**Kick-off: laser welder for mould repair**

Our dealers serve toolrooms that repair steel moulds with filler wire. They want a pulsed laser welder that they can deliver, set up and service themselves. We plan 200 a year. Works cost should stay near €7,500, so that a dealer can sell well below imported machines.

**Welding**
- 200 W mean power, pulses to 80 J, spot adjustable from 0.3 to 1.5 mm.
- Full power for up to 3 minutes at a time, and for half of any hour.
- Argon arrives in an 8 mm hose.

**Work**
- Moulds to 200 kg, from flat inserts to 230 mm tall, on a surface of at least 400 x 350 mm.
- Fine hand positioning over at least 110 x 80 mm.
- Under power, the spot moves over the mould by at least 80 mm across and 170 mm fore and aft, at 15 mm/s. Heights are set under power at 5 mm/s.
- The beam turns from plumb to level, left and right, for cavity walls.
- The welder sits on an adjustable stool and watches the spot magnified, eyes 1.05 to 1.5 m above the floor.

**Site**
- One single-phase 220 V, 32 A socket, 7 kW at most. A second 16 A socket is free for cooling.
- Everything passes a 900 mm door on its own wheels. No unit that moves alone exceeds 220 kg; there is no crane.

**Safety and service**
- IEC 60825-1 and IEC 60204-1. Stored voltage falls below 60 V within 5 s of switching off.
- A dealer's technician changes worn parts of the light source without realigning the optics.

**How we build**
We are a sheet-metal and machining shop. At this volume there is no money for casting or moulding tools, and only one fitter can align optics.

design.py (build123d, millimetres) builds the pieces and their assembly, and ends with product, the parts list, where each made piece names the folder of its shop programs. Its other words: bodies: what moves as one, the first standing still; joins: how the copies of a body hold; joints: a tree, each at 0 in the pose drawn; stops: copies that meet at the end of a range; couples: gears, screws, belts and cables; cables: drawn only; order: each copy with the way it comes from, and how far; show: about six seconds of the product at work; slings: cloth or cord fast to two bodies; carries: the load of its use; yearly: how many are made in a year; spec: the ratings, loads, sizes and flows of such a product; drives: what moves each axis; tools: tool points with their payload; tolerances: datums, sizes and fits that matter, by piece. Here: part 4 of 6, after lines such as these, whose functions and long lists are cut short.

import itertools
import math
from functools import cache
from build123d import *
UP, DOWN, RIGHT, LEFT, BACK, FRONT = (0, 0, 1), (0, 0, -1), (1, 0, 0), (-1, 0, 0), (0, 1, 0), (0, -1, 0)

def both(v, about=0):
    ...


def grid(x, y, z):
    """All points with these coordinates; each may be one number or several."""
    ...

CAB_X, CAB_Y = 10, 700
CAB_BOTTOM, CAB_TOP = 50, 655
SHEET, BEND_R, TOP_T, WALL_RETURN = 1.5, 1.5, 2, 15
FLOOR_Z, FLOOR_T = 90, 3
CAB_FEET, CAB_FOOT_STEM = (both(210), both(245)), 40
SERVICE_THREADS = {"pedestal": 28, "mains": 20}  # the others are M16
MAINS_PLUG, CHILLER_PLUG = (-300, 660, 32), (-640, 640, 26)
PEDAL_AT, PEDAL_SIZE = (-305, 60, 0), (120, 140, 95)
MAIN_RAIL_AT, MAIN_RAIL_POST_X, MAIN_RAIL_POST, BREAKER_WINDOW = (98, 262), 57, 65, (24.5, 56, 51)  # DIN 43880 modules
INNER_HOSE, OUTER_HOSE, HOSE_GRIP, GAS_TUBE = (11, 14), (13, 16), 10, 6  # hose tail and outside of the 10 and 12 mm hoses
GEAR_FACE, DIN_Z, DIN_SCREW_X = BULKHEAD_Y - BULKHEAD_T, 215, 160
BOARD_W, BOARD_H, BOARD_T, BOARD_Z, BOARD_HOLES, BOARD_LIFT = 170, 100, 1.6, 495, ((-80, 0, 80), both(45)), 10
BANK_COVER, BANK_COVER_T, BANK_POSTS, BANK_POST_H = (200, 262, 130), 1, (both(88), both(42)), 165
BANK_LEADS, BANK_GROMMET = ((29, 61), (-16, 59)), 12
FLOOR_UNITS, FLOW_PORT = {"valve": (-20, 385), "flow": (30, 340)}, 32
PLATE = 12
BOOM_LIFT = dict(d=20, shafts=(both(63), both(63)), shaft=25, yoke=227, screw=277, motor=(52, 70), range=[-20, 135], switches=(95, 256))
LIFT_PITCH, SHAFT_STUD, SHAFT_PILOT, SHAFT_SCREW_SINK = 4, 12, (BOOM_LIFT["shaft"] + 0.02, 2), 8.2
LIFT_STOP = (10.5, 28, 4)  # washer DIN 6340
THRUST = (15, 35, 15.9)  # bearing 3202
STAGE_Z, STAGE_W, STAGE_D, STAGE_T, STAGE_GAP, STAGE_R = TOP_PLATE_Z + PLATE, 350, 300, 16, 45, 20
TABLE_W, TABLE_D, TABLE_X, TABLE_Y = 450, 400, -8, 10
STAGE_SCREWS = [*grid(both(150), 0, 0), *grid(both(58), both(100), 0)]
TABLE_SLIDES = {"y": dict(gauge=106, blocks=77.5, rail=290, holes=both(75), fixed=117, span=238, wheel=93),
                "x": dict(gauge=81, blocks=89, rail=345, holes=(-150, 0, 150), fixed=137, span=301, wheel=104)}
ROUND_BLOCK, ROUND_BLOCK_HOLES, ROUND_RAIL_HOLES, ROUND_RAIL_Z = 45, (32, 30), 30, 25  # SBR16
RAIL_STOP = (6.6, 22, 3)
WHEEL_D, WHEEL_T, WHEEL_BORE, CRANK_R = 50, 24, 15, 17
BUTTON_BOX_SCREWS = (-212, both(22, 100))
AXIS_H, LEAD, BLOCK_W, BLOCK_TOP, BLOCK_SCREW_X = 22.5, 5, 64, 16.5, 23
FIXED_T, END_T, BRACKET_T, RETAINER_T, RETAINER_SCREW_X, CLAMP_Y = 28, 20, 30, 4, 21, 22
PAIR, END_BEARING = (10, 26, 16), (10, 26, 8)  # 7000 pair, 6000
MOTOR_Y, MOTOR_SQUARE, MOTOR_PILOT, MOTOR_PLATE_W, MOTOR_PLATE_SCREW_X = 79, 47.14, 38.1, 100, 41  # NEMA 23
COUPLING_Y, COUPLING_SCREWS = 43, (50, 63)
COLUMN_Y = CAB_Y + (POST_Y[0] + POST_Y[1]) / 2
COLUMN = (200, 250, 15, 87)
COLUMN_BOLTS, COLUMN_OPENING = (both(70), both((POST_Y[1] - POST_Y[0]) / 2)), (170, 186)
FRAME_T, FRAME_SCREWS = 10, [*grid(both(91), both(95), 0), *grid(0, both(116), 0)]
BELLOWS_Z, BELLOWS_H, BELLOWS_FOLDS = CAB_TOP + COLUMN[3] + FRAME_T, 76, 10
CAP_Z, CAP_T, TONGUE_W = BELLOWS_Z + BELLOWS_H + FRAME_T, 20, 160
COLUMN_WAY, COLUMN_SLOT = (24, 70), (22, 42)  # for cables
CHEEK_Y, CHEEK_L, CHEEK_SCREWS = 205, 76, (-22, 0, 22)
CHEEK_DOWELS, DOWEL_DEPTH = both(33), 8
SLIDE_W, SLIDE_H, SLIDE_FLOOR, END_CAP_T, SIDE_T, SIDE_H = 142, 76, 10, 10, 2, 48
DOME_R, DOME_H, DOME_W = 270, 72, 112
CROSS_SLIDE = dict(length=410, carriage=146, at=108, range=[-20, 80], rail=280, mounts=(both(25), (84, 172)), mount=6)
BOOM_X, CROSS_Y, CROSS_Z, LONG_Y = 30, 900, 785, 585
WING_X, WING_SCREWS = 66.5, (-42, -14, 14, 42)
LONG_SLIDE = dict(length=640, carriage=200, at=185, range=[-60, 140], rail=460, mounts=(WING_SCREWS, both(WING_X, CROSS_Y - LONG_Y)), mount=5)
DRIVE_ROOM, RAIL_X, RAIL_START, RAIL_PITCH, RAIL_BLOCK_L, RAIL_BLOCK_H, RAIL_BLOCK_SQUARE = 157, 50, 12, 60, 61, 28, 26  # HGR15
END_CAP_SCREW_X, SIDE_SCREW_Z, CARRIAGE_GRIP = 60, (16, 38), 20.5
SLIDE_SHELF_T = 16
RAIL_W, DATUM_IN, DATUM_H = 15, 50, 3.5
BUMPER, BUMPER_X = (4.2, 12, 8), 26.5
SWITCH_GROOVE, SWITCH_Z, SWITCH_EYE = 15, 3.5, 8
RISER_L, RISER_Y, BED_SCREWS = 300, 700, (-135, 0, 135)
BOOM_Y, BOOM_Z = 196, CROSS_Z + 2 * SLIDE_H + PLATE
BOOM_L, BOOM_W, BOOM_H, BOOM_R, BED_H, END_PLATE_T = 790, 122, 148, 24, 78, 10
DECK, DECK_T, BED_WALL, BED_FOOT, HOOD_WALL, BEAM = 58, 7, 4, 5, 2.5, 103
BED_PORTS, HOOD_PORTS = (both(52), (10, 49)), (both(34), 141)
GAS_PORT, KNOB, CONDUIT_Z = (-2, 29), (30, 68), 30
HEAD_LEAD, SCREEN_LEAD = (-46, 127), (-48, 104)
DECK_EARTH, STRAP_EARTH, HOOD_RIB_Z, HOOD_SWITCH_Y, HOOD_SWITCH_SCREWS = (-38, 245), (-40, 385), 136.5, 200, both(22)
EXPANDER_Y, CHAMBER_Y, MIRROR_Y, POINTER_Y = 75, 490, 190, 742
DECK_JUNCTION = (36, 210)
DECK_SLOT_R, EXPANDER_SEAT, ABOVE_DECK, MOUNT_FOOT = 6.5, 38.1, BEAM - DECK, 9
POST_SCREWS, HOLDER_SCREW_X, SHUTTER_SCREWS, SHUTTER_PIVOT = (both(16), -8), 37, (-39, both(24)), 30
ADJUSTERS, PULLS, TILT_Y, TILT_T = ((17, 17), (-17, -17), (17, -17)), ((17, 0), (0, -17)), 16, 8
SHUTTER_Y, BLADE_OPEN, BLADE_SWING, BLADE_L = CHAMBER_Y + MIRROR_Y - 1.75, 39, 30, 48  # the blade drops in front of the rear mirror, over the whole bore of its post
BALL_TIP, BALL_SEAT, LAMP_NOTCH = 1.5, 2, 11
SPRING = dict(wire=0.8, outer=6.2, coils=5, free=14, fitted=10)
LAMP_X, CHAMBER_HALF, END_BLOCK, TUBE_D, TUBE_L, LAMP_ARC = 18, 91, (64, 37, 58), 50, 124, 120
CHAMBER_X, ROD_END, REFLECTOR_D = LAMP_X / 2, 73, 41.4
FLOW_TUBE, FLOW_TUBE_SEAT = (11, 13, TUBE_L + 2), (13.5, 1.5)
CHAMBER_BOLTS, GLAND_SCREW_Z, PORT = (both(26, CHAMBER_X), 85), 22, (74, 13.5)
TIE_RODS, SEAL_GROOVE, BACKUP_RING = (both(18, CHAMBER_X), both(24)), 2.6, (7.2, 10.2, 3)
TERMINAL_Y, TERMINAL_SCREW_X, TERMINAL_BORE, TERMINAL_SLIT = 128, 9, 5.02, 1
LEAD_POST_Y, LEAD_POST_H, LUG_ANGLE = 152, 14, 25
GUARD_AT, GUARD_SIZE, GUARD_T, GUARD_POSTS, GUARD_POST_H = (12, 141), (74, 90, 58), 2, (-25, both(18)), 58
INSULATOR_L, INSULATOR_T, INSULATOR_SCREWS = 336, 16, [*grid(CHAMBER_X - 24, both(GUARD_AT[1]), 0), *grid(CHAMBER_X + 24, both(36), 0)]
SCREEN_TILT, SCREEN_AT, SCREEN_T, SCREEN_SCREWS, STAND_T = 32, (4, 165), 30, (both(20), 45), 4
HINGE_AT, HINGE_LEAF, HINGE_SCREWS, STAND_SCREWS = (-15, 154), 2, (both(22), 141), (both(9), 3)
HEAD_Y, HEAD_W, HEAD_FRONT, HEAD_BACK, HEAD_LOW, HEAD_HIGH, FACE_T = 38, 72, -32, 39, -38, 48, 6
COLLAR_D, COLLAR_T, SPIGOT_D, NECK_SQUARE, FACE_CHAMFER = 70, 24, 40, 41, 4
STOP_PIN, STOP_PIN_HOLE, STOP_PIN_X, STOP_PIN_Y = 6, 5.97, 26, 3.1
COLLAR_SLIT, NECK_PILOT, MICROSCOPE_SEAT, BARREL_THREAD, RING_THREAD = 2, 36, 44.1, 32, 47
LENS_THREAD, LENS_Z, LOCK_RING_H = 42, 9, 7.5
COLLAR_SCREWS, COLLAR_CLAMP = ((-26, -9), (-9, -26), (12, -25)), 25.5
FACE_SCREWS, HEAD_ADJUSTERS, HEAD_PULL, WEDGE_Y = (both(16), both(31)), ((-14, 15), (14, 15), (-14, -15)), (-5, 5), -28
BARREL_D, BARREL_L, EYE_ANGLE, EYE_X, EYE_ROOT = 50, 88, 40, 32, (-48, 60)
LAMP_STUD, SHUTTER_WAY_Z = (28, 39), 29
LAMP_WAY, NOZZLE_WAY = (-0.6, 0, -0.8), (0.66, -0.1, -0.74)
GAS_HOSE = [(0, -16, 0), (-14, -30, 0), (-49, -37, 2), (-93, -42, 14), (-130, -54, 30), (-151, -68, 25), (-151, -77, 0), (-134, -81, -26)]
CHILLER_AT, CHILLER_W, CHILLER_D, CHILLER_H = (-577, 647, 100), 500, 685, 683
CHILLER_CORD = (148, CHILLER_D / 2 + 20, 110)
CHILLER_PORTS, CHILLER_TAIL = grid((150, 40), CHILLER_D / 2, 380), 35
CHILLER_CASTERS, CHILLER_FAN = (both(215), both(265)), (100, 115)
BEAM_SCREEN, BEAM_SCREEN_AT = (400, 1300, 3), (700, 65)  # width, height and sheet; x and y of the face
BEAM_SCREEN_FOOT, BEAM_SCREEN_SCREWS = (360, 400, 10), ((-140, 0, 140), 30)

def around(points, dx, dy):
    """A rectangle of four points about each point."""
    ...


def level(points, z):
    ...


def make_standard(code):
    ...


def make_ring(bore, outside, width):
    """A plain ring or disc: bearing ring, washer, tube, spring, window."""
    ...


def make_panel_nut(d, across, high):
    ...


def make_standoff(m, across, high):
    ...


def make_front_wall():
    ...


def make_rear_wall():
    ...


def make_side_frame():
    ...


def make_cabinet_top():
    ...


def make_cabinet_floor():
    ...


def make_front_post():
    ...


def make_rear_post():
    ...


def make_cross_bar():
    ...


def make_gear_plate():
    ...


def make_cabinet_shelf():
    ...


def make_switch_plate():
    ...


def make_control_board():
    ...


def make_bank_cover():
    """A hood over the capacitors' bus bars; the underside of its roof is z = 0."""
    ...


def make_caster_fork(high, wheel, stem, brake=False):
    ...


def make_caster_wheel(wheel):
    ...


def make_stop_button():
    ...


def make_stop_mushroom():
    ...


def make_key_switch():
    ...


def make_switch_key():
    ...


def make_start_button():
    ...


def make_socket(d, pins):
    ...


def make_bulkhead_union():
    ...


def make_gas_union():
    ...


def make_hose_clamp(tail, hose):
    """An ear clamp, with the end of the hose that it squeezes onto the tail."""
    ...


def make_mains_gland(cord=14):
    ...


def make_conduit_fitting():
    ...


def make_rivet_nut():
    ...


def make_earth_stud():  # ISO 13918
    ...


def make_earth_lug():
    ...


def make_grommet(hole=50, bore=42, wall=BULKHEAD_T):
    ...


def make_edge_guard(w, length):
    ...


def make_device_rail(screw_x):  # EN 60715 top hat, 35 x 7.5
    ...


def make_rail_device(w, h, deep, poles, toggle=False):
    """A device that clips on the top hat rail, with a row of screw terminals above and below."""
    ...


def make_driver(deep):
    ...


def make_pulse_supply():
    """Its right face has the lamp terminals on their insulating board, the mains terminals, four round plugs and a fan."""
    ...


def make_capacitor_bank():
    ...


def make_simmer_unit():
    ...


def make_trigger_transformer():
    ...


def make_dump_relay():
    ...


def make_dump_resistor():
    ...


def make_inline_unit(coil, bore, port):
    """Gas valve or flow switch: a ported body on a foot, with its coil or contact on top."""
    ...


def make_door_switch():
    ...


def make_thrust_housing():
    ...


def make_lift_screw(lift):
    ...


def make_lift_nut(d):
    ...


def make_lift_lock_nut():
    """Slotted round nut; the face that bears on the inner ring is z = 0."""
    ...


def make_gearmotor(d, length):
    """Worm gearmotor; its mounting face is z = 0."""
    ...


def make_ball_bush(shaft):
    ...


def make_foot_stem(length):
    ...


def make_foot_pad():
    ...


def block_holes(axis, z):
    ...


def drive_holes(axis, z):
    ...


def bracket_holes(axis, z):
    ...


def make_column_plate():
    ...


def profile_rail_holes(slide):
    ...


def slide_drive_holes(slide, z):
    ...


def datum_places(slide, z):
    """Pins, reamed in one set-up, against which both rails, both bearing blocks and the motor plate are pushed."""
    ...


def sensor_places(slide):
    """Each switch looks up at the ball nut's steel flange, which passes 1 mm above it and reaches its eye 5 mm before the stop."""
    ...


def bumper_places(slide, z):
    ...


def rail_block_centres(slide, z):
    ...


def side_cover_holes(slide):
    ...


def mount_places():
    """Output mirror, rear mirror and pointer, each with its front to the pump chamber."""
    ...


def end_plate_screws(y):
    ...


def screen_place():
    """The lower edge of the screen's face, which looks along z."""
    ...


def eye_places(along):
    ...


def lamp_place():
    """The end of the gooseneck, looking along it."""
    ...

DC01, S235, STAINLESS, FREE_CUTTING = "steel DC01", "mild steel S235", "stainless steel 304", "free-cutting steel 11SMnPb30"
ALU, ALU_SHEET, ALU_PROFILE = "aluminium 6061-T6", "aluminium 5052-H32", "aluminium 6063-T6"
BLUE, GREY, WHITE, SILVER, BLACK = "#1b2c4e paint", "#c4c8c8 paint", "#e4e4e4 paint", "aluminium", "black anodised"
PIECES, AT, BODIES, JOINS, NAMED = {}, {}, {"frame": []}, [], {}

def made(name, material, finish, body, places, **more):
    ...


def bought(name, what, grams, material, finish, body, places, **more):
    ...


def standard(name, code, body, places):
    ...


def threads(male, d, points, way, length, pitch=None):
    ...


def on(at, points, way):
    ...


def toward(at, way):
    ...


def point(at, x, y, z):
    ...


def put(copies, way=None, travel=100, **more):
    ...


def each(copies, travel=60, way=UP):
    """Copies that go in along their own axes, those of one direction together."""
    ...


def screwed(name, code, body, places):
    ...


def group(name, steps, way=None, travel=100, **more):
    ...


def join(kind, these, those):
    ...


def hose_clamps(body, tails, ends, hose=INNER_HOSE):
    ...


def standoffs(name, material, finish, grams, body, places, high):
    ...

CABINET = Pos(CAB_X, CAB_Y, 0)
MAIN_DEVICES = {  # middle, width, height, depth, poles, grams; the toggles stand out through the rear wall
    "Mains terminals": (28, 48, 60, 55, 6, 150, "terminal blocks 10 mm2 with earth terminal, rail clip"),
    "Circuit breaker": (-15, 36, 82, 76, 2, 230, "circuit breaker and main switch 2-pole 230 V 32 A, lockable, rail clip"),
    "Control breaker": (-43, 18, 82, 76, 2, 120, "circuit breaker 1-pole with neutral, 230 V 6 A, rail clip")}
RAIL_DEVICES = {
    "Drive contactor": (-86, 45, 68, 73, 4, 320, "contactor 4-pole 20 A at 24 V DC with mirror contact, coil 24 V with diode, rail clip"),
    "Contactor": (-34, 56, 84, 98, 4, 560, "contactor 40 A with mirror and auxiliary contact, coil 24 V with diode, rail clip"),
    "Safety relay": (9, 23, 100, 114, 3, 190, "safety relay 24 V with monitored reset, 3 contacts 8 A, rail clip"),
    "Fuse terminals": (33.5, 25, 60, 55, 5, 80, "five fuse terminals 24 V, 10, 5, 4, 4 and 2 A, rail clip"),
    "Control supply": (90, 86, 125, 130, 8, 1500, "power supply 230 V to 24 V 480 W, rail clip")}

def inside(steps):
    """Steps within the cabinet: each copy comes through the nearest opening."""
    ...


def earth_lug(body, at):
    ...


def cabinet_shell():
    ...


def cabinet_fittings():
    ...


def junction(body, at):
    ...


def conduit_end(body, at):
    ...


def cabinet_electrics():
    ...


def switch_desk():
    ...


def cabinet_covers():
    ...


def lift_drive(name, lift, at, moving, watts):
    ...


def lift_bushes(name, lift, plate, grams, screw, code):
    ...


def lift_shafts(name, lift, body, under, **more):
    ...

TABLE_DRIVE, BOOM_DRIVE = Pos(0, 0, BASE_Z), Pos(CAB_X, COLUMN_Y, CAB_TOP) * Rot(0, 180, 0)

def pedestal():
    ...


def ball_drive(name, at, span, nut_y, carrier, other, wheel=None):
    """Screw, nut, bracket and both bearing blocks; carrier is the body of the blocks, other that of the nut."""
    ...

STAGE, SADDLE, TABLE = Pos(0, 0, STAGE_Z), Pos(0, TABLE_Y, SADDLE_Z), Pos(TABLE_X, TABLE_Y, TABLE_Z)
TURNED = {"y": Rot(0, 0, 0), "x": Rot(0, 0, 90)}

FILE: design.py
HAND_DRIVES = {axis: upper * TURNED[axis] * Pos(0, -TABLE_SLIDES[axis]["fixed"], -AXIS_H) * Rot(180, 0, 0) for axis, upper in (("y", SADDLE), ("x", TABLE))}


def hand_drive(axis, offset, carrier, other):
    name, slide, at = "Table " + axis.upper(), TABLE_SLIDES[axis], HAND_DRIVES[axis]
    turning, out = name.lower() + " spindle", toward(at, BACK)
    wheel = on(at, grid(0, slide["wheel"], 0), BACK)[0]
    steps = ball_drive(name, at, slide["span"], offset - slide["fixed"], carrier, other, slide["wheel"])
    steps += put(made("Front wheel neck" if axis == "y" else "Side wheel neck", ALU, SILVER, turning, on(at, grid(0, PAIR[2], 0), BACK)), out, 120)
    steps += put(made("Handwheel", ALU, SILVER, turning, wheel, threads=threads(False, 6, [(0, -CRANK_R, WHEEL_T)], DOWN, 11)), out, 30)
    steps += screwed("Handwheel screw, thread lock", "ISO4762 M5x12", turning, wheel * Pos(0, 0, WHEEL_T - 5.5))
    steps += screwed("Handwheel set screw, thread lock", "ISO4026 M5x16", turning, on(wheel, grid(20.5, 0, 7), RIGHT))
    steps += put(made("Crank pin", "stainless steel 303", "stainless steel", turning, wheel * Pos(0, -CRANK_R, WHEEL_T), threads=threads(True, 6, [(0, 0, -2)], DOWN, 7)), out, 20)  # with thread lock
    steps += each(bought("Thumb screw", "knurled thumb screw M5x30, brass tip", 14, "steel", "zinc steel", name.lower() + " thumb screw", on(at, grid(-37, CLAMP_Y, 0), LEFT), threads=threads(True, 5, [(0, 0, 0)], DOWN, 30)), 40)
    return group(name.lower() + " drive", steps, UP, 60)


def round_rails(axis, lower, upper, lower_body, upper_body):
    slide, steps = TABLE_SLIDES[axis], []
    name, half = f"Table {axis.upper()} rail", slide["rail"] / 2
    for k, gauge in enumerate(both(slide["gauge"])):
        at = lower * TURNED[axis] * Pos(gauge, 0, 0)
        steps += put(bought(name, f"supported round rail SBR16 x {slide['rail']}, ends tapped", 2.4 * slide["rail"], "steel", "steel", lower_body, at,
                            threads=[t for way in (FRONT, BACK) for t in threads(False, 6, [(0, -way[1] * half, ROUND_RAIL_Z)], way, 14)]), UP, 60)
        steps += screwed("Round rail screw", "ISO4762 M5x16", lower_body, on(at, grid(both(ROUND_RAIL_HOLES / 2), slide["holes"], 5), UP))
        for way in (FRONT, BACK):
            rider = bought("Round rail block", "open linear ball bearing block SBR16UU", 150, "aluminium", SILVER, upper_body, upper * TURNED[axis] * Pos(gauge, way[1] * slide["blocks"], -STAGE_GAP),
                           threads=threads(False, 5, around(grid(0, 0, STAGE_GAP), *ROUND_BLOCK_HOLES), DOWN, 12))
            stop = bought("Rail stop washer", "shaft end washer 22 x 3 for M6", 8, "steel", "stainless steel", lower_body, on(at, grid(0, way[1] * half, ROUND_RAIL_Z), way))
            steps += put(rider, toward(at, way), 130) + each(stop, 20)
            steps += screwed("Rail stop screw", "ISO4762 M6x12", lower_body, on(at, grid(0, way[1] * (half + RAIL_STOP[2]), ROUND_RAIL_Z), way))
            NAMED[axis, way[1]] = rider + stop
    return steps


def stage():
    lower = put(made("Stage base", ALU, SILVER, "platform", STAGE)) + round_rails("y", STAGE * Pos(0, 0, STAGE_T), SADDLE, "platform", "saddle") + hand_drive("y", TABLE_Y, "saddle", "platform")
    lower += screwed("Stage bracket screw", "ISO4762 M6x20", "platform", on(STAGE, bracket_holes("y", 6.5), DOWN))
    steps = group("lower table slide", lower, UP, 60) + screwed("Stage screw", "ISO4762 M8x25", "platform", on(STAGE, level(STAGE_SCREWS, STAGE_T), UP))
    upper = put(made("Saddle", ALU, SILVER, "saddle", SADDLE)) + hand_drive("x", -TABLE_X, "table", "saddle")
    upper += screwed("Block screw", "ISO4762 M6x16", "saddle", on(SADDLE, bracket_holes("x", 6.5), DOWN))
    steps += group("saddle", upper, UP, 60)
    for axis, at, body in (("y", SADDLE, "saddle"), ("x", TABLE, "table")):
        if axis == "x":
            steps += round_rails("x", SADDLE * Pos(0, 0, PLATE), TABLE, "saddle", "table")
            top = put(made("Table plate", ALU, SILVER, "table", TABLE))
            top += put(bought("Button box", "pendant with two push buttons and toggle, 24 V", 260, "stainless steel", "stainless steel", "table", TABLE * Pos(BUTTON_BOX_SCREWS[0], sum(BUTTON_BOX_SCREWS[1]) / 2, 0)), DOWN, 30)
            top += screwed("Button box screw", "ISO7380 M4x8", "table", on(TABLE, grid(*BUTTON_BOX_SCREWS, -2), DOWN))
            steps += group("table top", top, UP, 60)
        steps += screwed("Table screw", "ISO4762 M5x16", body, on(at, block_holes(axis, PLATE - 5.5), UP))
        steps += screwed("Block screw", "ISO4762 M6x16", body, on(at, drive_holes(axis, PLATE - 6.5), UP))
    return steps


COLUMN_FOOT, CAP = Pos(CAB_X, COLUMN_Y, CAB_TOP), Pos(CAB_X, COLUMN_Y, CAP_Z)

def column():
    drive = put(made("Column plate", S235, "zinc steel", "frame", COLUMN_FOOT)) + lift_bushes("Ball bush", BOOM_LIFT, COLUMN_FOOT, 540, "Bush screw, thread lock", "ISO4762 M5x12")
    drive += put(bought("Column edge guard", "rubber edge guard strip", 4, "rubber", "black rubber", "frame", COLUMN_FOOT * Pos(*COLUMN_WAY)), UP, 20)
    drive += lift_drive("Boom", BOOM_LIFT, BOOM_DRIVE, "column", 60)
    steps = group("column drive", drive, UP, 330) + screwed("Column bolt", "ISO4762 M8x25", "frame", on(COLUMN_FOOT, grid(*COLUMN_BOLTS, PLATE), UP))
    high = COLUMN[3] - PLATE
    steps += put(bought("Column standoff", f"hexagon standoff M4 x {high}", 25, "brass", "brass", "frame", on(COLUMN_FOOT, level(FRAME_SCREWS, PLATE), UP),
                        threads=threads(True, 4, [(0, 0, 0)], DOWN, 8) + threads(False, 4, [(0, 0, high)], DOWN, 10)), UP, 30)
    steps += put(made("Column housing", DC01, WHITE, "frame", COLUMN_FOOT), UP, 120)
    lower = made("Bellows frame", ALU, SILVER, "frame", COLUMN_FOOT * Pos(0, 0, COLUMN[3]))
    steps += put(lower, UP) + screwed("Bellows frame screw", "ISO4762 M4x12", "frame", on(COLUMN_FOOT, level(FRAME_SCREWS, COLUMN[3] + FRAME_T - 4.5), UP))
    bellows = bought("Bellows", "pleated bellows 196 x 246, 50 to 220 long, coated fabric", 180, "fabric", "black fabric", "frame", Pos(CAB_X, COLUMN_Y, BELLOWS_Z))
    cap = put(made("Column cap", ALU, SILVER, "column", CAP, threads=threads(False, 12, grid(*BOOM_LIFT["shafts"], SHAFT_PILOT[1]), UP, SHAFT_STUD + 1, 1)))
    cap += put(lift_shafts("Boom", BOOM_LIFT, "column", CAP * Pos(0, 0, SHAFT_PILOT[1]), threads=threads(True, 12, [(0, 0, 2)], UP, SHAFT_STUD - 2, 1)), DOWN, 20)  # with thread lock
    upper = made("Upper bellows frame", ALU, BLACK, "column", CAP * Rot(180, 0, 0), folder="bellows_frame")
    cap += put(upper, DOWN, 440) + screwed("Bellows frame screw", "ISO4762 M4x12", "column", on(CAP, level(FRAME_SCREWS, 4.5 - FRAME_T), DOWN))
    join("glue", bellows, lower + upper)
    steps += put(bellows, UP) + group("column cap", cap, UP, 440)
    steps += inside(screwed("Yoke screw, thread lock", "ISO4762 M8x25", "column", on(BOOM_DRIVE, grid(*BOOM_LIFT["shafts"], BOOM_LIFT["yoke"] + PLATE), UP)))
    cheeks = [CAP * Location(Plane((side * TONGUE_W / 2, CHEEK_Y, 0), (0, side, 0), (side, 0, 0))) for side in (-1, 1)]
    rows = (CAP_T / 2, CROSS_Z - SLIDE_SHELF_T / 2 - CAP_Z)
    for k, at in enumerate(cheeks):
        cheek, dowels = made("Cheek", ALU, SILVER, "column", at), standard("Cheek dowel", "ISO2338 5x16", "column", on(at, grid(CHEEK_DOWELS, rows, DOWEL_DEPTH), DOWN))
        join("press", dowels, cheek)
        steps += group(f"cheek {k + 1}", put(cheek) + each(dowels, 20), toward(at, UP), 30)
        steps += screwed("Cheek screw, thread lock", "ISO4762 M8x20", "column", on(at, grid(CHEEK_SCREWS, rows[0], PLATE - 8), UP))
        if k == 0:
            steps += put(made("Slide shelf", S235, "zinc steel", "column", Pos(CAB_X, CROSS_Y, CROSS_Z)), RIGHT, 30)
        steps += screwed("Cheek screw, thread lock", "ISO4762 M8x20", "column", on(at, grid(CHEEK_SCREWS, rows[1], PLATE - 8), UP))
    return steps


CROSS, LONG = Pos(BOOM_X + CROSS_SLIDE["at"], CROSS_Y, CROSS_Z) * Rot(0, 0, 90), Pos(BOOM_X, LONG_Y, CROSS_Z + SLIDE_H)


def motor_drive(slide, at):
    return at * Pos(0, slide["length"] - DRIVE_ROOM, SLIDE_FLOOR + AXIS_H)


def boom_slide(name, slide, at, fixed, moving):
    length, turning, drive = slide["length"], name.lower() + " spindle", motor_drive(slide, at)
    out, rider = toward(at, BACK), at * Pos(0, slide["at"], 0)
    train = ball_drive(name, drive, length - DRIVE_ROOM - RAIL_START - END_T, slide["at"] - length + DRIVE_ROOM, fixed, moving)
    train += put(made("Bearing spacer", "stainless steel 303", "stainless steel", turning, on(drive, grid(0, PAIR[2], 0), BACK)), out, 60)
    train += screwed("Spindle lock nut, thread lock", "ISO4035 M10x1", turning, on(drive, grid(0, PAIR[2] + 13, 0), BACK))
    train += put(bought("Coupling", "bellows coupling 8 x 8", 30, "aluminium", SILVER, turning, drive * Pos(0, COUPLING_Y, 0), threads=threads(False, 4, grid(0, [y - COUPLING_Y for y in COUPLING_SCREWS], 12.5), DOWN, 8.5)), out, 30)
    what = "stepper motor NEMA 23, 1.2 Nm, 2.8 A"
    motor = put(made("Motor plate", ALU, SILVER, fixed, drive * Pos(0, MOTOR_Y, 0)))
    NAMED[name] = bought("Stepper", what, 560, "steel", "black paint", fixed, drive * Pos(0, MOTOR_Y, 0)) + bought("Stepper rotor", what, 160, "steel", "steel", turning, drive * Pos(0, MOTOR_Y, 0))
    motor += put(NAMED[name], out, 40) + screwed("Stepper screw, thread lock", "ISO4762 M4x12", fixed, on(drive, grid(both(MOTOR_SQUARE / 2), MOTOR_Y + 5, both(MOTOR_SQUARE / 2)), BACK))
    train += group(name.lower() + " motor", motor, out, 40) + screwed("Coupling set screw, thread lock", "ISO4026 M4x8", turning, on(drive, grid(0, COUPLING_SCREWS, 11.5), UP))
    plate, pins = made(name + " slide base", ALU, SILVER, fixed, at), standard("Datum pin", "ISO2338 5x12", fixed, on(at, datum_places(slide, SLIDE_FLOOR + DATUM_H - 12), UP))
    join("press", pins, plate)
    base = put(plate) + put(pins, UP, 20)
    base += put(bought("Slide limit switch", "inductive home and limit switch 24 V NPN, top sensing, 2.5 mm", 6, "PBT-GF30", "black plastic", fixed, on(at, grid(0, sensor_places(slide), SWITCH_Z), UP)), UP, 20)
    base += screwed("Limit switch screw", "ISO7380 M3x8", fixed, on(at, grid(0, sensor_places(slide), SWITCH_Z + 5), UP))
    base += put(bought("Stop ring", "steel spacer 12 x 4.2 x 8", 6, "steel", "zinc steel", fixed, on(at, bumper_places(slide, SLIDE_FLOOR), UP)), UP, 20)
    base += screwed("Stop ring screw", "ISO4762 M4x16", fixed, on(at, bumper_places(slide, SLIDE_FLOOR + BUMPER[2]), UP))
    base += group(name.lower() + " drive", train, UP, 60) + screwed("Block screw", "ISO4762 M6x16", fixed, on(at, slide_drive_holes(slide, 6.2), DOWN))
    steps = group(name.lower() + " slide", base, UP)
    m = slide["mount"]
    steps += screwed(name + " slide screw", "ISO4762 M6x16" if m == 6 else "ISO4762 M5x12", fixed, on(at, grid(*slide["mounts"], SLIDE_FLOOR - m - 0.5), UP))
    for x in both(RAIL_X):
        rail = put(bought(name + " rail", f"profile rail HGR15 x {slide['rail']}", 1.45 * slide["rail"], "steel", "steel", fixed, at * Pos(x, RAIL_START, SLIDE_FLOOR)), UP, 60)
        steps += rail + screwed("Profile rail screw", "ISO4762 M4x16", fixed, on(at, grid(x, [RAIL_START + y for y in profile_rail_holes(slide)], SLIDE_FLOOR + 9.7), UP))
    riders = bought("Profile rail block", "profile rail block HGH15CA", 180, "steel", "steel", moving, on(rider, rail_block_centres(slide, SLIDE_FLOOR), UP),
                    threads=threads(False, 4, around(grid(0, 0, RAIL_BLOCK_H), RAIL_BLOCK_SQUARE, RAIL_BLOCK_SQUARE), DOWN, 6))
    steps += put(riders[1::2], toward(at, FRONT), 290) + put(riders[::2], toward(at, FRONT), 150)
    steps += put(made(name + " carriage", ALU, SILVER, moving, rider), UP)
    steps += screwed("Carriage screw", "ISO4762 M4x25", moving, on(rider, around(rail_block_centres(slide, SLIDE_FLOOR + RAIL_BLOCK_H + CARRIAGE_GRIP), RAIL_BLOCK_SQUARE, RAIL_BLOCK_SQUARE), UP))
    steps += screwed("Block screw", "ISO4762 M6x16", moving, on(rider, grid(both(BLOCK_SCREW_X), 0, SLIDE_FLOOR + 2 * AXIS_H + 4), UP))
    ends = [at, at * Pos(0, length, 0) * Rot(0, 0, 180)]
    steps += each(made("Slide end cap", ALU, SILVER, fixed, ends), 30, FRONT)
    steps += screwed("End cap screw", "ISO7380 M4x16", fixed, [p for end in ends for p in on(end, grid(both(END_CAP_SCREW_X), 0, SLIDE_FLOOR / 2), FRONT)])
    sides = [at * Location(Plane((side * SLIDE_W / 2, length / 2, 0), (0, side, 0), (side, 0, 0))) for side in (-1, 1)]
    steps += put(made(name + " side cover", ALU_SHEET, SILVER, fixed, sides), out, length + 10) + put(made(name + " top cover", ALU_SHEET, SILVER, fixed, at * Pos(0, length / 2, DOME_H)), UP, 30)
    return steps + screwed("Cover screw", "ISO7380 M3x8", fixed, [p for side in sides for p in on(side, level(side_cover_holes(slide), SIDE_T), UP)] + [end * Pos(0, END_CAP_T / 2, DOME_H + SHEET) for end in ends])


BOOM = Pos(BOOM_X, BOOM_Y, BOOM_Z)
BOOM_EARTH = BOOM * Pos(*DECK_EARTH, DECK) * Rot(0, 0, 90)
HOOD_STRAP = [BOOM * Pos(*STRAP_EARTH, DECK) * Rot(0, 0, -90), BOOM * Location(Plane((HOOD_PORTS[0][0], STRAP_EARTH[1], HOOD_RIB_Z), FRONT, DOWN))]
SCREEN_HINGE = BOOM * Pos(0, *HINGE_AT)
CHAMBER = BOOM * Pos(0, CHAMBER_Y, BEAM)
CHAMBER_ENDS = [CHAMBER, CHAMBER * Rot(180, 0, 0)]
LEAD_LUGS = {side: CHAMBER * Pos(LAMP_X + TERMINAL_SCREW_X, side * LEAD_POST_Y, INSULATOR_T + LEAD_POST_H - ABOVE_DECK) * Rot(0, 0, side * (90 - LUG_ANGLE)) for side in (1, -1)}
HEAD = Pos(BOOM_X, HEAD_Y, BOOM_Z + BEAM)
HEAD_GLANDS = {"boom": on(BOOM, [(x, -END_PLATE_T, z) for x, z in (HEAD_LEAD, SCREEN_LEAD)], FRONT), "head": on(HEAD, grid(-HEAD_W / 2, *LAMP_STUD), LEFT)}


def pump_chamber():
    inner, bed = CHAMBER_HALF - END_BLOCK[1], CHAMBER * Pos(0, 0, -ABOVE_DECK)
    steps = put(made("Chamber tube", STAINLESS, "stainless steel", "boom", on(CHAMBER, grid(CHAMBER_X, 0, 0), BACK)))
    what = "glazed ceramic reflector with glass flow tubes"
    steps += put(bought("Reflector", what, 300, "ceramic", "white plastic", "boom", on(CHAMBER, grid(CHAMBER_X, 0, 0), BACK))
                 + bought("Flow tube", what, 8, "glass", "clear", "boom", on(CHAMBER, grid((0, LAMP_X), -FLOW_TUBE[2] / 2, 0), BACK)), BACK, 120)
    for end in CHAMBER_ENDS:
        steps += each(standard("Tube O-ring", "ORING 47.5x1.5", "boom", on(end, grid(CHAMBER_X, TUBE_L / 2 - 4.1, 0), BACK)), 10)
        steps += put(made("Chamber block", STAINLESS, "stainless steel", "boom", end * Pos(0, inner, 0)), toward(end, BACK), 30)
        port = Location(Plane(point(end, CHAMBER_X - END_BLOCK[0] / 2, *PORT), DOWN, LEFT))
        elbow = bought("Water elbow", "hose elbow M12x1, sealed thread", 36, "stainless steel", "stainless steel", "boom", port, threads=threads(True, 12, [(0, 0, 0)], DOWN, 16, 1))
        steps += each(elbow, 20) + hose_clamps("boom", elbow, on(port, grid(24, 0, 11), RIGHT))
    steps += each(standard("Tie rod", "ROD M4x196", "boom", on(CHAMBER, grid(TIE_RODS[0], CHAMBER_HALF + 7, TIE_RODS[1]), BACK)), 210)
    for end in CHAMBER_ENDS:
        steps += each(standard("Tie rod washer", "ISO7089 M4", "boom", on(end, grid(TIE_RODS[0], CHAMBER_HALF, TIE_RODS[1]), BACK)), 20)
        steps += screwed("Tie rod nut", "ISO10511 M4", "boom", on(end, grid(TIE_RODS[0], CHAMBER_HALF + 0.8, TIE_RODS[1]), BACK))
    rod = bought("Laser rod", "Nd:YAG laser rod 7 x 145", 25, "glass", "#c9a8d8 plastic", "boom", on(CHAMBER, grid(0, -72.5, 0), BACK))
    lamp = bought("Flash lamp", "xenon flash lamp 8 x 270, arc 120, water cooled", 30, "glass", "clear", "boom", on(CHAMBER, grid(LAMP_X, 0, 0), BACK))
    steps += put(rod + lamp, FRONT, 235)
    for end in CHAMBER_ENDS:
        backup = on(end, grid(0, ROD_END - BACKUP_RING[2], 0), BACK)[0]
        rings = standard("Rod O-ring", "ORING 6.7x2", "boom", backup * Pos(0, 0, -SEAL_GROOVE / 2))
        rings += standard("Lamp O-ring", "ORING 7.7x2", "boom", on(end, grid(LAMP_X, CHAMBER_HALF - SEAL_GROOVE / 2, 0), BACK))
        join("press", rings, rod + lamp)  # rod and lamp hang in the squeeze of these rings, and push out by hand
        steps += each(rings, 80) + each(bought("Back-up ring", "PTFE back-up ring 7.2 x 10.2 x 3", 0.3, "PTFE", "white plastic", "boom", backup), 20)
        steps += each(made("Rod ferrule", "stainless steel 303", "stainless steel", "boom", on(end, grid(0, CHAMBER_HALF, 0), BACK)), 70)
        steps += put(made("Gland plate", "phenolic laminate", "#b58a3c plastic", "boom", end * Pos(0, CHAMBER_HALF, 0)), toward(end, BACK), 80)
        steps += screwed("Gland screw", "ISO4762 M4x10", "boom", on(end, grid(CHAMBER_X, CHAMBER_HALF + 3, both(GLAND_SCREW_Z)), BACK))
    base = put(made("Insulating base", "phenolic laminate", "#b58a3c plastic", "boom", bed), UP) + screwed("Deck screw", "ISO4762 M5x16", "boom", on(bed, level(INSULATOR_SCREWS, INSULATOR_T - 5.5), UP))
    return base + group("pump chamber", steps, UP) + screwed("Chamber screw", "ISO4762 M4x60", "boom", on(CHAMBER, grid(CHAMBER_BOLTS[0], both(CHAMBER_BOLTS[1]), END_BLOCK[2] / 2 - 6), UP))


def lamp_connection(side):
    """The lead ends on a post, and only a slack braid reaches the lamp."""
    terminal, lug = CHAMBER * Pos(LAMP_X, side * TERMINAL_Y, 0), LEAD_LUGS[side]
    clamp = made("Lamp terminal", "brass C360", "brass", "boom", terminal)
    join("clamp", clamp, ["Flash lamp-1"])
    steps = put(clamp, (0, side, 0), 20)
    steps += put(bought("Lead post", "standoff insulator M5 x 14 with brass inserts", 9, "PBT-GF30", "#a8281e plastic", "boom", lug * Pos(0, 0, -LEAD_POST_H),
                        threads=threads(True, 5, [(0, 0, 0)], DOWN, 8) + threads(False, 5, [(0, 0, LEAD_POST_H)], DOWN, 8)), UP, 60)
    steps += put(bought("Lead lug", "crimp cable lug M5, 16 mm2", 7, "copper", "copper", "boom", lug), UP, 60)
    steps += put(bought("Lamp braid", "flexible copper braid 16 mm2 with pressed eyes", 11, "copper", "copper", "boom", terminal * Pos(TERMINAL_SCREW_X, 0, 0) * Rot(0, 0, 90 - 90 * side)), UP, 60)
    return steps + screwed("Lead post screw", "ISO4762 M5x10", "boom", lug * Pos(0, 0, 4)) + screwed("Terminal screw", "ISO4762 M4x16", "boom", terminal * Pos(TERMINAL_SCREW_X, 0, 7))


def terminal_guard(side):
    guard = CHAMBER * Pos(GUARD_AT[0], side * GUARD_AT[1], INSULATOR_T + GUARD_POST_H - ABOVE_DECK)
    steps = standoffs("Guard standoff", "PA6", "white plastic", 3, "boom", on(guard, grid(*GUARD_POSTS, -GUARD_POST_H), UP), GUARD_POST_H)
    return steps + put(made("Terminal guard", "PC V0", "clear", "boom", guard), UP) + screwed("Guard screw", "ISO7380 M4x10", "boom", on(guard, grid(*GUARD_POSTS, GUARD_T), UP))


def boom_earth(at):
    return earth_lug("boom", at) + screwed("Earth screw", "ISO4762 M5x8", "boom", at * Pos(0, 0, 1.6))


def adjusters(body, tips, through):
    """Fine screws whose tips stand at these places, each with its lock nut on the plate that they run in."""
    steps = []
    for at in tips:
        screw = bought("Adjusting screw", "fine adjusting screw M4x0.5 x 16, knurled, steel ball tip", 4, "brass", "brass", body, at * Pos(0, 0, 16), threads=threads(True, 4, [(0, 0, 0)], DOWN, 13, 0.5))
        nut = standard("Adjuster lock nut", "ISO4035 M4x0.5", body, at * Pos(0, 0, through))
        steps += group(screw[0].lower().replace("-", " "), put(screw) + put(nut, toward(at, DOWN), 20), toward(at, UP), 20)
    return steps


def pull_screws(body, seats):
    return each(made("Mirror spring", "spring steel", "steel", body, seats), 20) + screwed("Spring screw, thread lock", "ISO4762 M4x30", body, [at * Pos(0, 0, SPRING["fitted"]) for at in seats])


def resonator():
    steps = pump_chamber() + lamp_connection(1) + lamp_connection(-1) + junction("boom", BOOM * Pos(*DECK_JUNCTION, DECK))
    steps += boom_earth(BOOM_EARTH) + boom_earth(HOOD_STRAP[0])
    at = BOOM * Pos(HOOD_PORTS[0][0], HOOD_SWITCH_Y, DECK)
    steps += put(bought("Hood switch", "plunger interlock switch 24 V, two contacts, on a foot", 70, "PA6", "black plastic", "boom", at), UP)
    steps += screwed("Hood switch screw", "ISO4762 M5x10", "boom", on(at, grid(0, HOOD_SWITCH_SCREWS, 3), UP))
    optics = (("Output mirror", "output coupler 20 x 5, 1064 nm", 4, "glass", "clear"), ("Rear mirror", "rear mirror 20 x 5, 1064 nm", 4, "glass", "clear"), ("Pointer", "red diode pointer 5 V 5 mW", 18, "brass", "brass"))
    for k, (mount, optic) in enumerate(zip(mount_places(), optics)):
        at = BOOM * mount
        post, plate = made("Mirror post", ALU, BLACK, "boom", at), made("Tilt plate", ALU, BLACK, "boom", at * Pos(0, TILT_Y, 0), threads=threads(False, 4, [(x, 0, z) for x, z in ADJUSTERS], BACK, TILT_T, 0.5))
        glass = bought(*optic, "boom", on(at, grid(0, TILT_Y + TILT_T - 5, 0), BACK))
        join("glue", glass, plate)  # silicone
        tilt = put(plate) + each(glass, 20) + adjusters("boom", on(at, [(x, 12, z) for x, z in ADJUSTERS], BACK), TILT_Y + TILT_T - 12)
        mounted = put(post) + group(f"tilt plate {k + 1}", tilt, toward(at, BACK), 20) + pull_screws("boom", on(at, [(x, TILT_Y + TILT_T, z) for x, z in PULLS], BACK))
        if k < 2:
            # Captive between the ferrule's spigot and the post's socket
            steps += each(bought("Dust sleeve", "borosilicate glass tube 12 x 9", 11, "glass", "clear", "boom", on(at, grid(0, 5, 0), FRONT)), 120, DOWN)
        steps += group(f"mirror mount {k + 1}", mounted, path=[toward(at, (0, 22 if k < 2 else 1, 0)), [0, 0, 100]])
        steps += each(standard("Deck screw", "ISO4762 M5x16", "boom", on(at, grid(*POST_SCREWS, MOUNT_FOOT - ABOVE_DECK), UP)), 100)
    steps += terminal_guard(1) + terminal_guard(-1)
    at = BOOM * Pos(SHUTTER_SCREWS[0], SHUTTER_Y, DECK)
    what = "rotary solenoid beam shutter 24 V 4 W, spring return, with position switch"
    steps += put(bought("Safety shutter", what, 110, "steel", "black paint", "boom", at) + bought("Shutter blade", what, 30, "steel", "blackened steel", "shutter blade", at * Pos(0, 0, SHUTTER_PIVOT) * Rot(0, BLADE_OPEN, 0)), UP)
    steps += screwed("Shutter screw, thread lock", "ISO4762 M5x10", "boom", on(at, grid(0, SHUTTER_SCREWS[1], 3), UP))
    at = BOOM * Pos(0, EXPANDER_Y, BEAM)
    expander = put(made("Expander holder", ALU, BLACK, "boom", at)) + each(bought("Beam expander", "motorised beam expander 3x, 1064 nm, 24 V", 320, "aluminium", BLACK, "boom", on(at, grid(0, 0, 0), BACK)), 80)
    expander += screwed("Expander set screw", "ISO4026 M5x8", "boom", at * Pos(0, 0, 27))
    return steps + group("expander", expander, UP) + screwed("Deck screw", "ISO4762 M5x16", "boom", on(at, grid(both(HOLDER_SCREW_X), 0, MOUNT_FOOT - ABOVE_DECK), UP))


def head():
    face, seat_at, foot = HEAD * Pos(0, HEAD_FRONT, 0), HEAD * Pos(0, 0, HEAD_HIGH), HEAD * Pos(0, 0, HEAD_LOW)
    wedge = made("Mirror wedge", ALU, BLACK, "head", HEAD)
    mirror_ = bought("Turning mirror", "dichroic mirror 36 x 50 x 3, 1064 nm at 45 degrees", 12, "glass", "clear", "head", HEAD * Rot(45, 0, 0))
    join("glue", mirror_, wedge)  # silicone
    mount = put(made("Head face", ALU, BLACK, "head", face, threads=threads(False, 4, [(x, 0, z) for x, z in HEAD_ADJUSTERS], FRONT, FACE_T, 0.5)))
    tips = WEDGE_Y + BALL_SEAT - BALL_TIP * (math.sqrt(2) - 1)
    for (x, z), y in zip(HEAD_ADJUSTERS, (tips, tips, WEDGE_Y)):
        mount += adjusters("head", on(HEAD, [(x, y, z)], FRONT), y - HEAD_FRONT + FACE_T)
    mount += group("turning mirror", put(wedge) + each(mirror_, 20, DOWN), BACK, 20) + pull_screws("head", on(face, [(HEAD_PULL[0], -FACE_T, HEAD_PULL[1])], FRONT))
    steps = group("head face", mount, FRONT, 70) + screwed("Head face screw", "ISO7380 M4x12", "head", on(face, grid(FACE_SCREWS[0], -FACE_T, FACE_SCREWS[1]), FRONT))
    end = foot * Pos(0, 0, -BARREL_L)
    barrel = put(made("Lens barrel", ALU, BLACK, "head", foot, threads=threads(True, BARREL_THREAD, [(0, 0, 3)], UP, 7, 1) + threads(True, RING_THREAD, [(0, 0, -BARREL_L)], UP, 7, 1)
                      + threads(False, LENS_THREAD, [(0, 0, -BARREL_L)], UP, LENS_Z, 1)))
    barrel += put(bought("Focusing lens", "focusing lens 40 mm, f 150, 1064 nm", 22, "glass", "clear", "head", end * Pos(0, 0, LENS_Z)), DOWN, 20)
    barrel += put(made("Lens lock ring", ALU, BLACK, "head", end * Pos(0, 0, LENS_Z - LOCK_RING_H), threads=threads(True, LENS_THREAD, [(0, 0, 0)], UP, LOCK_RING_H, 1)), DOWN, 20)  # with thread lock
    barrel += put(standard("Lens O-ring", "ORING 36x2", "head", end * Pos(0, 0, (LENS_Z - LOCK_RING_H) / 2)), DOWN, 20) + put(bought("Protective window", "protective window 40 x 2", 6, "glass", "clear", "head", end * Pos(0, 0, -2)), DOWN, 20)
    barrel += put(made("Window ring", ALU, BLACK, "head", end, threads=threads(False, RING_THREAD, [(0, 0, 3)], UP, 6.5, 1)), DOWN, 20)
    steps += group("lens barrel", barrel, DOWN, 20)
    steps += put(bought("Viewing shutter", "liquid crystal shutter 36 mm, 24 V", 12, "glass", "clear", "head", seat_at * Pos(0, 0, -15)), UP, 30)
    steps += put(bought("Infrared filter", "infrared blocking filter 36 x 2", 5, "glass", "clear", "head", seat_at * Pos(0, 0, -10)), UP, 30)
    what = "binocular microscope head 10x with cross hair"
    steps += put(bought("Microscope", what, 900, "aluminium", "#dcd9cf paint", "head", seat_at) + bought("Eyepiece", what, 90, "aluminium", "black plastic", "head", [seat_at * p * Rot(0, 0, turn) for p, turn in zip(eye_places(87), (180, 0))]), UP, 30)
    steps += screwed("Microscope set screw", "ISO4026 M4x12", "head", [on(seat_at, grid(way[0] * 34, 0, -4), way)[0] for way in (LEFT, RIGHT)])
    for body, at in HEAD_GLANDS.items():
        steps += each(bought("Head gland", "cable gland M8", 4, "PA6", "black plastic", body, at, threads=threads(True, 8, [(0, 0, 0)], DOWN, 8)), 20)
    what, stud = "gooseneck work lamp, LED 24 V 3 W", HEAD * Pos(HEAD_W / 2, *LAMP_STUD)
    return steps + put(bought("Gooseneck", what, 120, "steel", "chrome", "head", stud, threads=threads(True, 8, [(0, 0, 0)], LEFT, 8)) + bought("Work lamp", what, 90, "aluminium", SILVER, "head", stud * lamp_place()), RIGHT, 20)


def nose():
    front = BOOM * Pos(0, -END_PLATE_T, 0)
    collar, neck_at = on(front, grid(0, 0, BEAM), FRONT)[0], on(HEAD, grid(0, HEAD_BACK, 0), BACK)[0]
    plate, neck = made("Nose plate", ALU, BLACK, "boom", BOOM), made("Head neck", ALU, BLACK, "head", neck_at)
    stops = standard("Stop pin", "ISO2338 6x16", "boom", on(front, grid(both(STOP_PIN_X), 0, BEAM + STOP_PIN), BACK))
    pin = standard("Stop pin", "ISO2338 6x16", "head", on(BOOM, grid(0, STOP_PIN_Y, BEAM - 13), DOWN))
    join("press", stops + pin, plate * 2 + neck)
    steps = put(plate) + each(stops, 20) + each(made("Swivel collar", ALU, BLACK, "boom", collar), 20)
    steps += screwed("Collar screw", "ISO4762 M5x25", "boom", on(collar, [(x, y, COLLAR_T - 5.5) for x, y in COLLAR_SCREWS], UP))
    steps += each(bought("Spot potentiometer", "potentiometer 10k, M7 bush, 45 mm shaft", 12, "steel", "zinc steel", "boom", on(BOOM, grid(KNOB[0], 0, KNOB[1]), FRONT), threads=threads(True, 7, [(0, 0, 0)], UP, 14, 0.75)), 30, DOWN)
    steps += each(bought("Potentiometer nut", "panel nut M7x0.75", 1, "brass", "brass", "boom", on(front, grid(KNOB[0], 0, KNOB[1]), FRONT), threads=threads(False, 7, [(0, 0, 0)], UP, 2.5, 0.75)), 20)
    knob = bought("Spot knob", "push-on knob 18 mm for a knurled 6 mm shaft", 12, "aluminium", SILVER, "boom", on(front, grid(KNOB[0], -COLLAR_T - 2, KNOB[1]), FRONT))
    join("press", knob, ["Spot potentiometer-1"])
    steps += each(knob, 20)
    block_ = put(made("Head block", ALU, BLACK, "head", HEAD, threads=threads(False, BARREL_THREAD, [(0, 0, HEAD_LOW)], UP, 13, 1))) + put(neck, BACK, 20)
    block_ += screwed("Neck screw", "ISO4762 M4x12", "head", on(neck_at, around(grid(0, 0, 6), NECK_SQUARE, NECK_SQUARE), UP))
    steps += group("head block", block_, FRONT, 60) + each(pin, 20)
    return steps + screwed("Collar clamp screw", "ISO4762 M5x25", "collar screw", on(collar, grid(10, COLLAR_CLAMP, COLLAR_T / 2), RIGHT))


def boom():
    riser, tail, screen = Pos(BOOM_X, RISER_Y, BOOM_Z - PLATE), BOOM * Pos(0, BOOM_L, 0) * Rot(0, 0, 180), BOOM * screen_place()
    steps = put(made("Riser", ALU, SILVER, "boom", riser), UP)
    steps += screwed("Riser screw", "ISO4762 M5x16", "boom", on(LONG, grid(both(WING_X), [LONG_SLIDE["at"] + y for y in WING_SCREWS], SLIDE_H + PLATE - 5.5), UP))
    steps += put(made("Optical bed", ALU_PROFILE, SILVER, "boom", BOOM), UP) + screwed("Bed screw", "ISO4762 M5x16", "boom", on(riser, grid(both(WING_X + 1), BED_SCREWS, PLATE + BED_FOOT), UP))
    steps += resonator() + group("nose", nose(), FRONT, 40) + put(made("Tail plate", ALU, BLACK, "boom", tail), BACK, 20)
    steps += screwed("End plate screw", "ISO4762 M4x16", "boom", [p for at in (BOOM, tail) for p in on(at, end_plate_screws(4 - END_PLATE_T)[:4], FRONT)])
    steps += conduit_end("boom", on(tail, grid(0, -END_PLATE_T, CONDUIT_Z), FRONT)[0])
    steps += group("hood", put(made("Hood", ALU_PROFILE, "#27406f paint", "boom", BOOM)) + boom_earth(HOOD_STRAP[1]), UP)
    steps += screwed("End plate screw", "ISO4762 M4x16", "boom", [p for at in (BOOM, tail) for p in on(at, end_plate_screws(4 - END_PLATE_T)[4:], FRONT)])
    what, port = "jointed gas hose 1/4 inch with 6 mm push-in fitting and nozzle", BOOM * Pos(GAS_PORT[0], -END_PLATE_T, GAS_PORT[1])
    steps += put(bought("Gas fitting", what, 6, "acetal (POM)", "#e2561e plastic", "boom", on(port, grid(0, 0, 0), FRONT), threads=threads(True, 10, [(0, 0, 0)], DOWN, 10, 1))
                 + bought("Gas hose", what, 35, "acetal (POM)", "#2a36b4 plastic", "boom", port)
                 + bought("Gas nozzle", what, 22, "brass", "brass", "boom", port * Location(Plane(GAS_HOSE[-1], z_dir=NOZZLE_WAY))), FRONT, 22)
    what = "torque hinge 1.5 Nm, 56 wide"
    display = put(made("Screen stand", S235, "black paint", "screen", BOOM * Pos(0, 0, BOOM_H + 1)))
    display += put(bought("Screen hinge", what, 24, "steel", "black paint", "boom", SCREEN_HINGE) + bought("Screen hinge leaf", what, 26, "steel", "black paint", "screen", SCREEN_HINGE), FRONT, 30)
    display += screwed("Stand screw", "ISO7380 M4x6", "screen", on(BOOM, grid(*STAND_SCREWS, HINGE_AT[1] + HINGE_LEAF / 2), UP))
    what = "touch screen 5.6 inch, 24 V, RS-485"
    display += put(bought("Screen", what, 420, "ABS", "#26262b plastic", "screen", screen, threads=threads(False, 4, grid(*SCREEN_SCREWS, -SCREEN_T), UP, 10))
                   + bought("Screen glass", what, 40, "glass", "#5a6468 plastic", "screen", screen * Pos(0, 68, -3)), toward(screen, UP), 30)
    display += screwed("Screen screw", "ISO7380 M4x12", "screen", on(screen, grid(*SCREEN_SCREWS, -SCREEN_T - STAND_T), DOWN))
    steps += group("screen", display, UP, 30) + screwed("Hinge screw", "ISO7380 M4x10", "boom", on(BOOM, grid(HINGE_SCREWS[0], -END_PLATE_T - HINGE_LEAF, HINGE_SCREWS[1]), FRONT))
    return steps + head()


CHILLER = Pos(CHILLER_AT)


def chiller():
    what, panel = "water chiller 1.5 hp, 220 V, 15 L tank", on(CHILLER, [(-83, -CHILLER_D / 2, 549)], FRONT)[0]
    wheels = [p * Rot(0, 0, 180) for p in on(CHILLER, grid(*CHILLER_CASTERS, 0), UP)]
    parts = [("Chiller case", 27000, "steel", BLUE, CHILLER), ("Chiller panel", 300, "PC", "#3f93c8 plastic", panel), ("Chiller display", 5, "PC", "#4a1420 plastic", on(panel, [(12, 38, 1), (12, 9, 1)], UP)),
             ("Chiller switch", 15, "PC", "#35b08a plastic", panel * Pos(118, 4, 0)), ("Chiller fan", 2400, "steel", WHITE, CHILLER * Pos(*CHILLER_FAN, CHILLER_H - 1)),
             ("Chiller caster fork", 250, "steel", "zinc steel", wheels), ("Chiller caster wheel", 160, "PA6", "black plastic", [on(p, [(25, 0, 37.5 - CHILLER_AT[2])], BACK)[0] for p in wheels]),
             ("Chiller tank", 6000, "stainless steel", "stainless steel", CHILLER * Pos(-70, 130, 3)), ("Chiller pump", 4500, "PP", "black plastic", CHILLER * Pos(105, 110, 3)),
             ("Chiller compressor", 17000, "steel", "black paint", CHILLER * Pos(-90, -150, 3)), ("Chiller filter", 900, "PP", "white plastic", CHILLER * Pos(90, -120, 3)),
             ("Chiller condenser", 7500, "aluminium", SILVER, CHILLER * Pos(222, 0, 3)), ("Chiller gland", 14, "PA6", "black plastic", on(CHILLER, [CHILLER_CORD], BACK))]
    steps = put([copy for name, grams, material, finish, at in parts for copy in bought(name, what, grams, material, finish, "frame", at)], LEFT, 300)
    return steps + hose_clamps("frame", ["Chiller case-1"], on(CHILLER * Pos(0, CHILLER_TAIL, 0), CHILLER_PORTS, BACK), OUTER_HOSE)


def pedal():
    what = "foot switch 24 V with guard and cord"
    return put(bought("Foot pedal", what, 650, "aluminium", "black paint", "frame", Pos(PEDAL_AT)) + bought("Pedal treadle", what, 80, "PA6", "black plastic", "frame", Pos(PEDAL_AT)), LEFT)


def beam_screens():
    """They stop a level beam that misses the mould."""
    (x, y), steps = BEAM_SCREEN_AT, []
    for side in (-1, 1):
        at = Location(Plane((side * x, y, BEAM_SCREEN_FOOT[2]), (0, side, 0), (side, 0, 0)))
        screen = put(made("Beam screen foot", S235, BLUE, "frame", Pos(side * x, y, 0) * Rot(0, 0, 90 - 90 * side)))
        screen += put(made("Beam screen", ALU_SHEET, BLACK, "frame", at), UP)
        screen += screwed("Beam screen screw", "ISO4762 M6x12", "frame", on(at, grid(BEAM_SCREEN_SCREWS[0], BEAM_SCREEN[2], BEAM_SCREEN_SCREWS[1]), BACK))
        steps += group(f"beam screen {1 + (side > 0)}", screen, (side, 0, 0), 100)
    return steps


ORDER = [*cabinet_shell(), *cabinet_fittings(), *cabinet_electrics(), *switch_desk(), *column(),
         *boom_slide("Cross", CROSS_SLIDE, CROSS, "column", "long slide"), *boom_slide("Long", LONG_SLIDE, LONG, "long slide", "boom"),
         *boom(), *cabinet_covers(), *group("pedestal", pedestal(), FRONT, 500), *chiller(), *pedal(), *beam_screens(),
         *put(bought("Mains plug", "mains plug IEC 60309 230 V 32 A", 230, "PA6", "#2f5fb0 plastic", "frame", on(CABINET, [MAINS_PLUG], LEFT)), UP),
         *put(bought("Chiller plug", "mains plug IEC 60309 230 V 16 A", 130, "PA6", "#2f5fb0 plastic", "frame", on(CABINET, [CHILLER_PLUG], LEFT)), UP)]


def copies_of(name, piece):
    return [at * piece for at in AT[name]]


if __name__ == "__main__":
    assembly = Compound(children=[
        AT["Cabinet floor"][0] * make_cabinet_floor(),  # Cabinet floor-1
        *copies_of("Front post", make_front_post()),  # Front post
        *copies_of("Rear post", make_rear_post()),  # Rear post
        *copies_of("Cross bar", make_cross_bar()),  # Cross bar
        AT["Cabinet shelf"][0] * make_cabinet_shelf(),  # Cabinet shelf-1
        AT["Gear plate"][0] * make_gear_plate(),  # Gear plate-1
        AT["Front wall"][0] * make_front_wall(),  # Front wall-1
        AT["Rear wall"][0] * make_rear_wall(),  # Rear wall-1
        *copies_of("Side frame", make_side_frame()),  # Side frame
        AT["Cabinet top"][0] * make_cabinet_top(),  # Cabinet top-1
        *copies_of("Clinch nut M6", make_standard("CLINCH M6")),  # Clinch nut M6
        *copies_of("Clinch nut M5", make_standard("CLINCH M5")),  # Clinch nut M5
        *copies_of("Clinch nut M4", make_standard("CLINCH M4")),  # Clinch nut M4
        *copies_of("Earth stud", make_earth_stud()),  # Earth stud
        *copies_of("Clinch nut M3", make_standard("CLINCH M3")),  # Clinch nut M3
        *copies_of("Cabinet caster fork", make_caster_fork(FLOOR_Z - FLOOR_T, 63, 18, brake=True)),  # Cabinet caster fork
        *copies_of("Cabinet caster wheel", make_caster_wheel(63)),  # Cabinet caster wheel
        *copies_of("Caster nut, thread lock", make_standard("ISO4032 M12")),  # Caster nut, thread lock
        *copies_of("Cabinet foot stem", make_foot_stem(CAB_FOOT_STEM)),  # Cabinet foot stem
        *copies_of("Cabinet foot pad", make_foot_pad()),  # Cabinet foot pad
        *copies_of("Door pin screw", make_standard("ISO4762 M5x6")),  # Door pin screw
        *copies_of("Earth lug", make_earth_lug()),  # Earth lug
        *copies_of("Earth washer", make_ring(5.3, 10, 0.6)),  # Earth washer
        *copies_of("Earth nut", make_standard("ISO4032 M5")),  # Earth nut
        *copies_of("Signal socket", make_socket(16, 3)),  # Signal socket
        *copies_of("Socket nut", make_panel_nut(16, 20, 4)),  # Socket nut
        AT["Pedestal socket"][0] * make_socket(SERVICE_THREADS["pedestal"], 24),  # Pedestal socket-1
        AT["Pedestal socket nut"][0] * make_panel_nut(SERVICE_THREADS["pedestal"], 34, 4),  # Pedestal socket nut-1
        *copies_of("Bulkhead union", make_bulkhead_union()),  # Bulkhead union
        AT["Gas union"][0] * make_gas_union(),  # Gas union-1

        *copies_of("Hose clamp", make_hose_clamp(*INNER_HOSE)),  # Hose clamp
        *copies_of("Chiller hose clamp", make_hose_clamp(*OUTER_HOSE)),  # Chiller hose clamp
        AT["Mains gland"][0] * make_mains_gland(),  # Mains gland-1
        AT["Gland nut"][0] * make_standard("ISO4035 M20x1.5"),  # Gland nut-1
        *copies_of("Conduit fitting", make_conduit_fitting()),  # Conduit fitting
        *copies_of("Conduit screw", make_standard("ISO7380 M4x10")),  # Conduit screw
        AT["Pulse supply"][0] * make_pulse_supply(),  # Pulse supply-1
        *copies_of("Supply screw", make_standard("ISO4762 M6x12")),  # Supply screw
        AT["Capacitor bank"][0] * make_capacitor_bank(),  # Capacitor bank-1
        *copies_of("Bank standoff", make_standoff(4, 7, BANK_POST_H)),  # Bank standoff
        AT["Bank cover"][0] * make_bank_cover(),  # Bank cover-1
        *copies_of("Bank cover screw", make_standard("ISO7380 M4x8")),  # Bank cover screw
        *copies_of("Bank grommet", make_grommet(BANK_GROMMET, 8.4, BANK_COVER_T)),  # Bank grommet
        AT["Dump relay"][0] * make_dump_relay(),  # Dump relay-1
        AT["Dump resistor"][0] * make_dump_resistor(),  # Dump resistor-1
        *copies_of("Unit screw", make_standard("ISO4762 M4x8")),  # Unit screw
        AT["Simmer unit"][0] * make_simmer_unit(),  # Simmer unit-1
        AT["Trigger transformer"][0] * make_trigger_transformer(),  # Trigger transformer-1
        AT["Gas valve"][0] * make_inline_unit(30, GAS_TUBE + 0.1, 22),  # Gas valve-1
        AT["Flow switch"][0] * make_inline_unit(16, 9, FLOW_PORT),  # Flow switch-1
        AT["Breaker rail"][0] * make_device_rail(MAIN_RAIL_POST_X),  # Breaker rail-1
        AT["Mains terminals"][0] * make_rail_device(*MAIN_DEVICES["Mains terminals"][1:5]),  # Mains terminals-1
        AT["Circuit breaker"][0] * make_rail_device(*MAIN_DEVICES["Circuit breaker"][1:5], toggle=True),  # Circuit breaker-1
        AT["Control breaker"][0] * make_rail_device(*MAIN_DEVICES["Control breaker"][1:5], toggle=True),  # Control breaker-1
        *copies_of("Rail standoff", make_standoff(4, 7, MAIN_RAIL_POST)),  # Rail standoff
        *copies_of("Rail standoff nut", make_standard("ISO10511 M4")),  # Rail standoff nut
        *copies_of("Rail standoff screw", make_standard("ISO7380 M4x10")),  # Rail standoff screw
        *copies_of("Rivet nut", make_rivet_nut()),  # Rivet nut
        *copies_of("Door switch", make_door_switch()),  # Door switch
        *copies_of("Door switch screw", make_standard("ISO4762 M4x25")),  # Door switch screw
        *copies_of("Grommet", make_grommet()),  # Grommet
        AT["Device rail"][0] * make_device_rail(DIN_SCREW_X),  # Device rail-1
        AT["Contactor"][0] * make_rail_device(*RAIL_DEVICES["Contactor"][1:5]),  # Contactor-1
        AT["Safety relay"][0] * make_rail_device(*RAIL_DEVICES["Safety relay"][1:5]),  # Safety relay-1
        AT["Drive contactor"][0] * make_rail_device(*RAIL_DEVICES["Drive contactor"][1:5]),  # Drive contactor-1
        AT["Fuse terminals"][0] * make_rail_device(*RAIL_DEVICES["Fuse terminals"][1:5]),  # Fuse terminals-1
        AT["Control supply"][0] * make_rail_device(*RAIL_DEVICES["Control supply"][1:5]),  # Control supply-1
        *copies_of("Device end stop", make_rail_device(6, 44, 36, 1)),  # Device end stop
        *copies_of("Device rail screw", make_standard("ISO4762 M4x6")),  # Device rail screw
        *copies_of("Lift driver", make_driver(66)),  # Lift driver
        *copies_of("Stepper driver", make_driver(76)),  # Stepper driver
        *copies_of("Board standoff", make_standoff(3, 5, BOARD_LIFT)),  # Board standoff
        AT["Control board"][0] * make_control_board(),  # Control board-1
        *copies_of("Board screw", make_standard("ISO7380 M3x6")),  # Board screw
        AT["Switch plate"][0] * make_switch_plate(),  # Switch plate-1
        AT["Stop button"][0] * make_stop_button(),  # Stop button-1
        AT["Stop mushroom"][0] * make_stop_mushroom(),  # Stop mushroom-1
        AT["Key switch"][0] * make_key_switch(),  # Key switch-1
        AT["Switch key"][0] * make_switch_key(),  # Switch key-1
        AT["Start button"][0] * make_start_button(),  # Start button-1
        *copies_of("Switch nut", make_panel_nut(22, 27, 4)),  # Switch nut
        AT["Column plate"][0] * make_column_plate(),  # Column plate-1
        *copies_of("Ball bush", make_ball_bush(BOOM_LIFT["shaft"])),  # Ball bush
        *copies_of("Bush screw, thread lock", make_standard("ISO4762 M5x12")),  # Bush screw, thread lock
        AT["Column edge guard"][0] * make_edge_guard(*COLUMN_SLOT),  # Column edge guard-1
        AT["Boom lift screw"][0] * make_lift_screw(BOOM_LIFT),  # Boom lift screw-1
        AT["Boom lift nut"][0] * make_lift_nut(BOOM_LIFT["d"]),  # Boom lift nut-1
        *copies_of("Thrust bearing inner ring", make_ring(THRUST[0], 22, THRUST[2])),  # Thrust bearing inner ring
        *copies_of("Thrust bearing outer ring", make_ring(22.04, *THRUST[1:])),  # Thrust bearing outer ring
        *copies_of("Thrust housing", make_thrust_housing()),  # Thrust housing
        *copies_of("Lift stop washer", make_ring(*LIFT_STOP)),  # Lift stop washer
        *copies_of("Lift lock nut, thread lock", make_lift_lock_nut()),  # Lift lock nut, thread lock
        *copies_of("Lift stop screw, thread lock", make_standard("ISO4762 M10x20")),  # Lift stop screw, thread lock
        *copies_of("Thrust housing screw, thread lock", make_standard("ISO4762 M6x20")),  # Thrust housing screw, thread lock
        AT["Boom gearmotor"][0] * make_gearmotor(*BOOM_LIFT["motor"]),  # Boom gearmotor-1
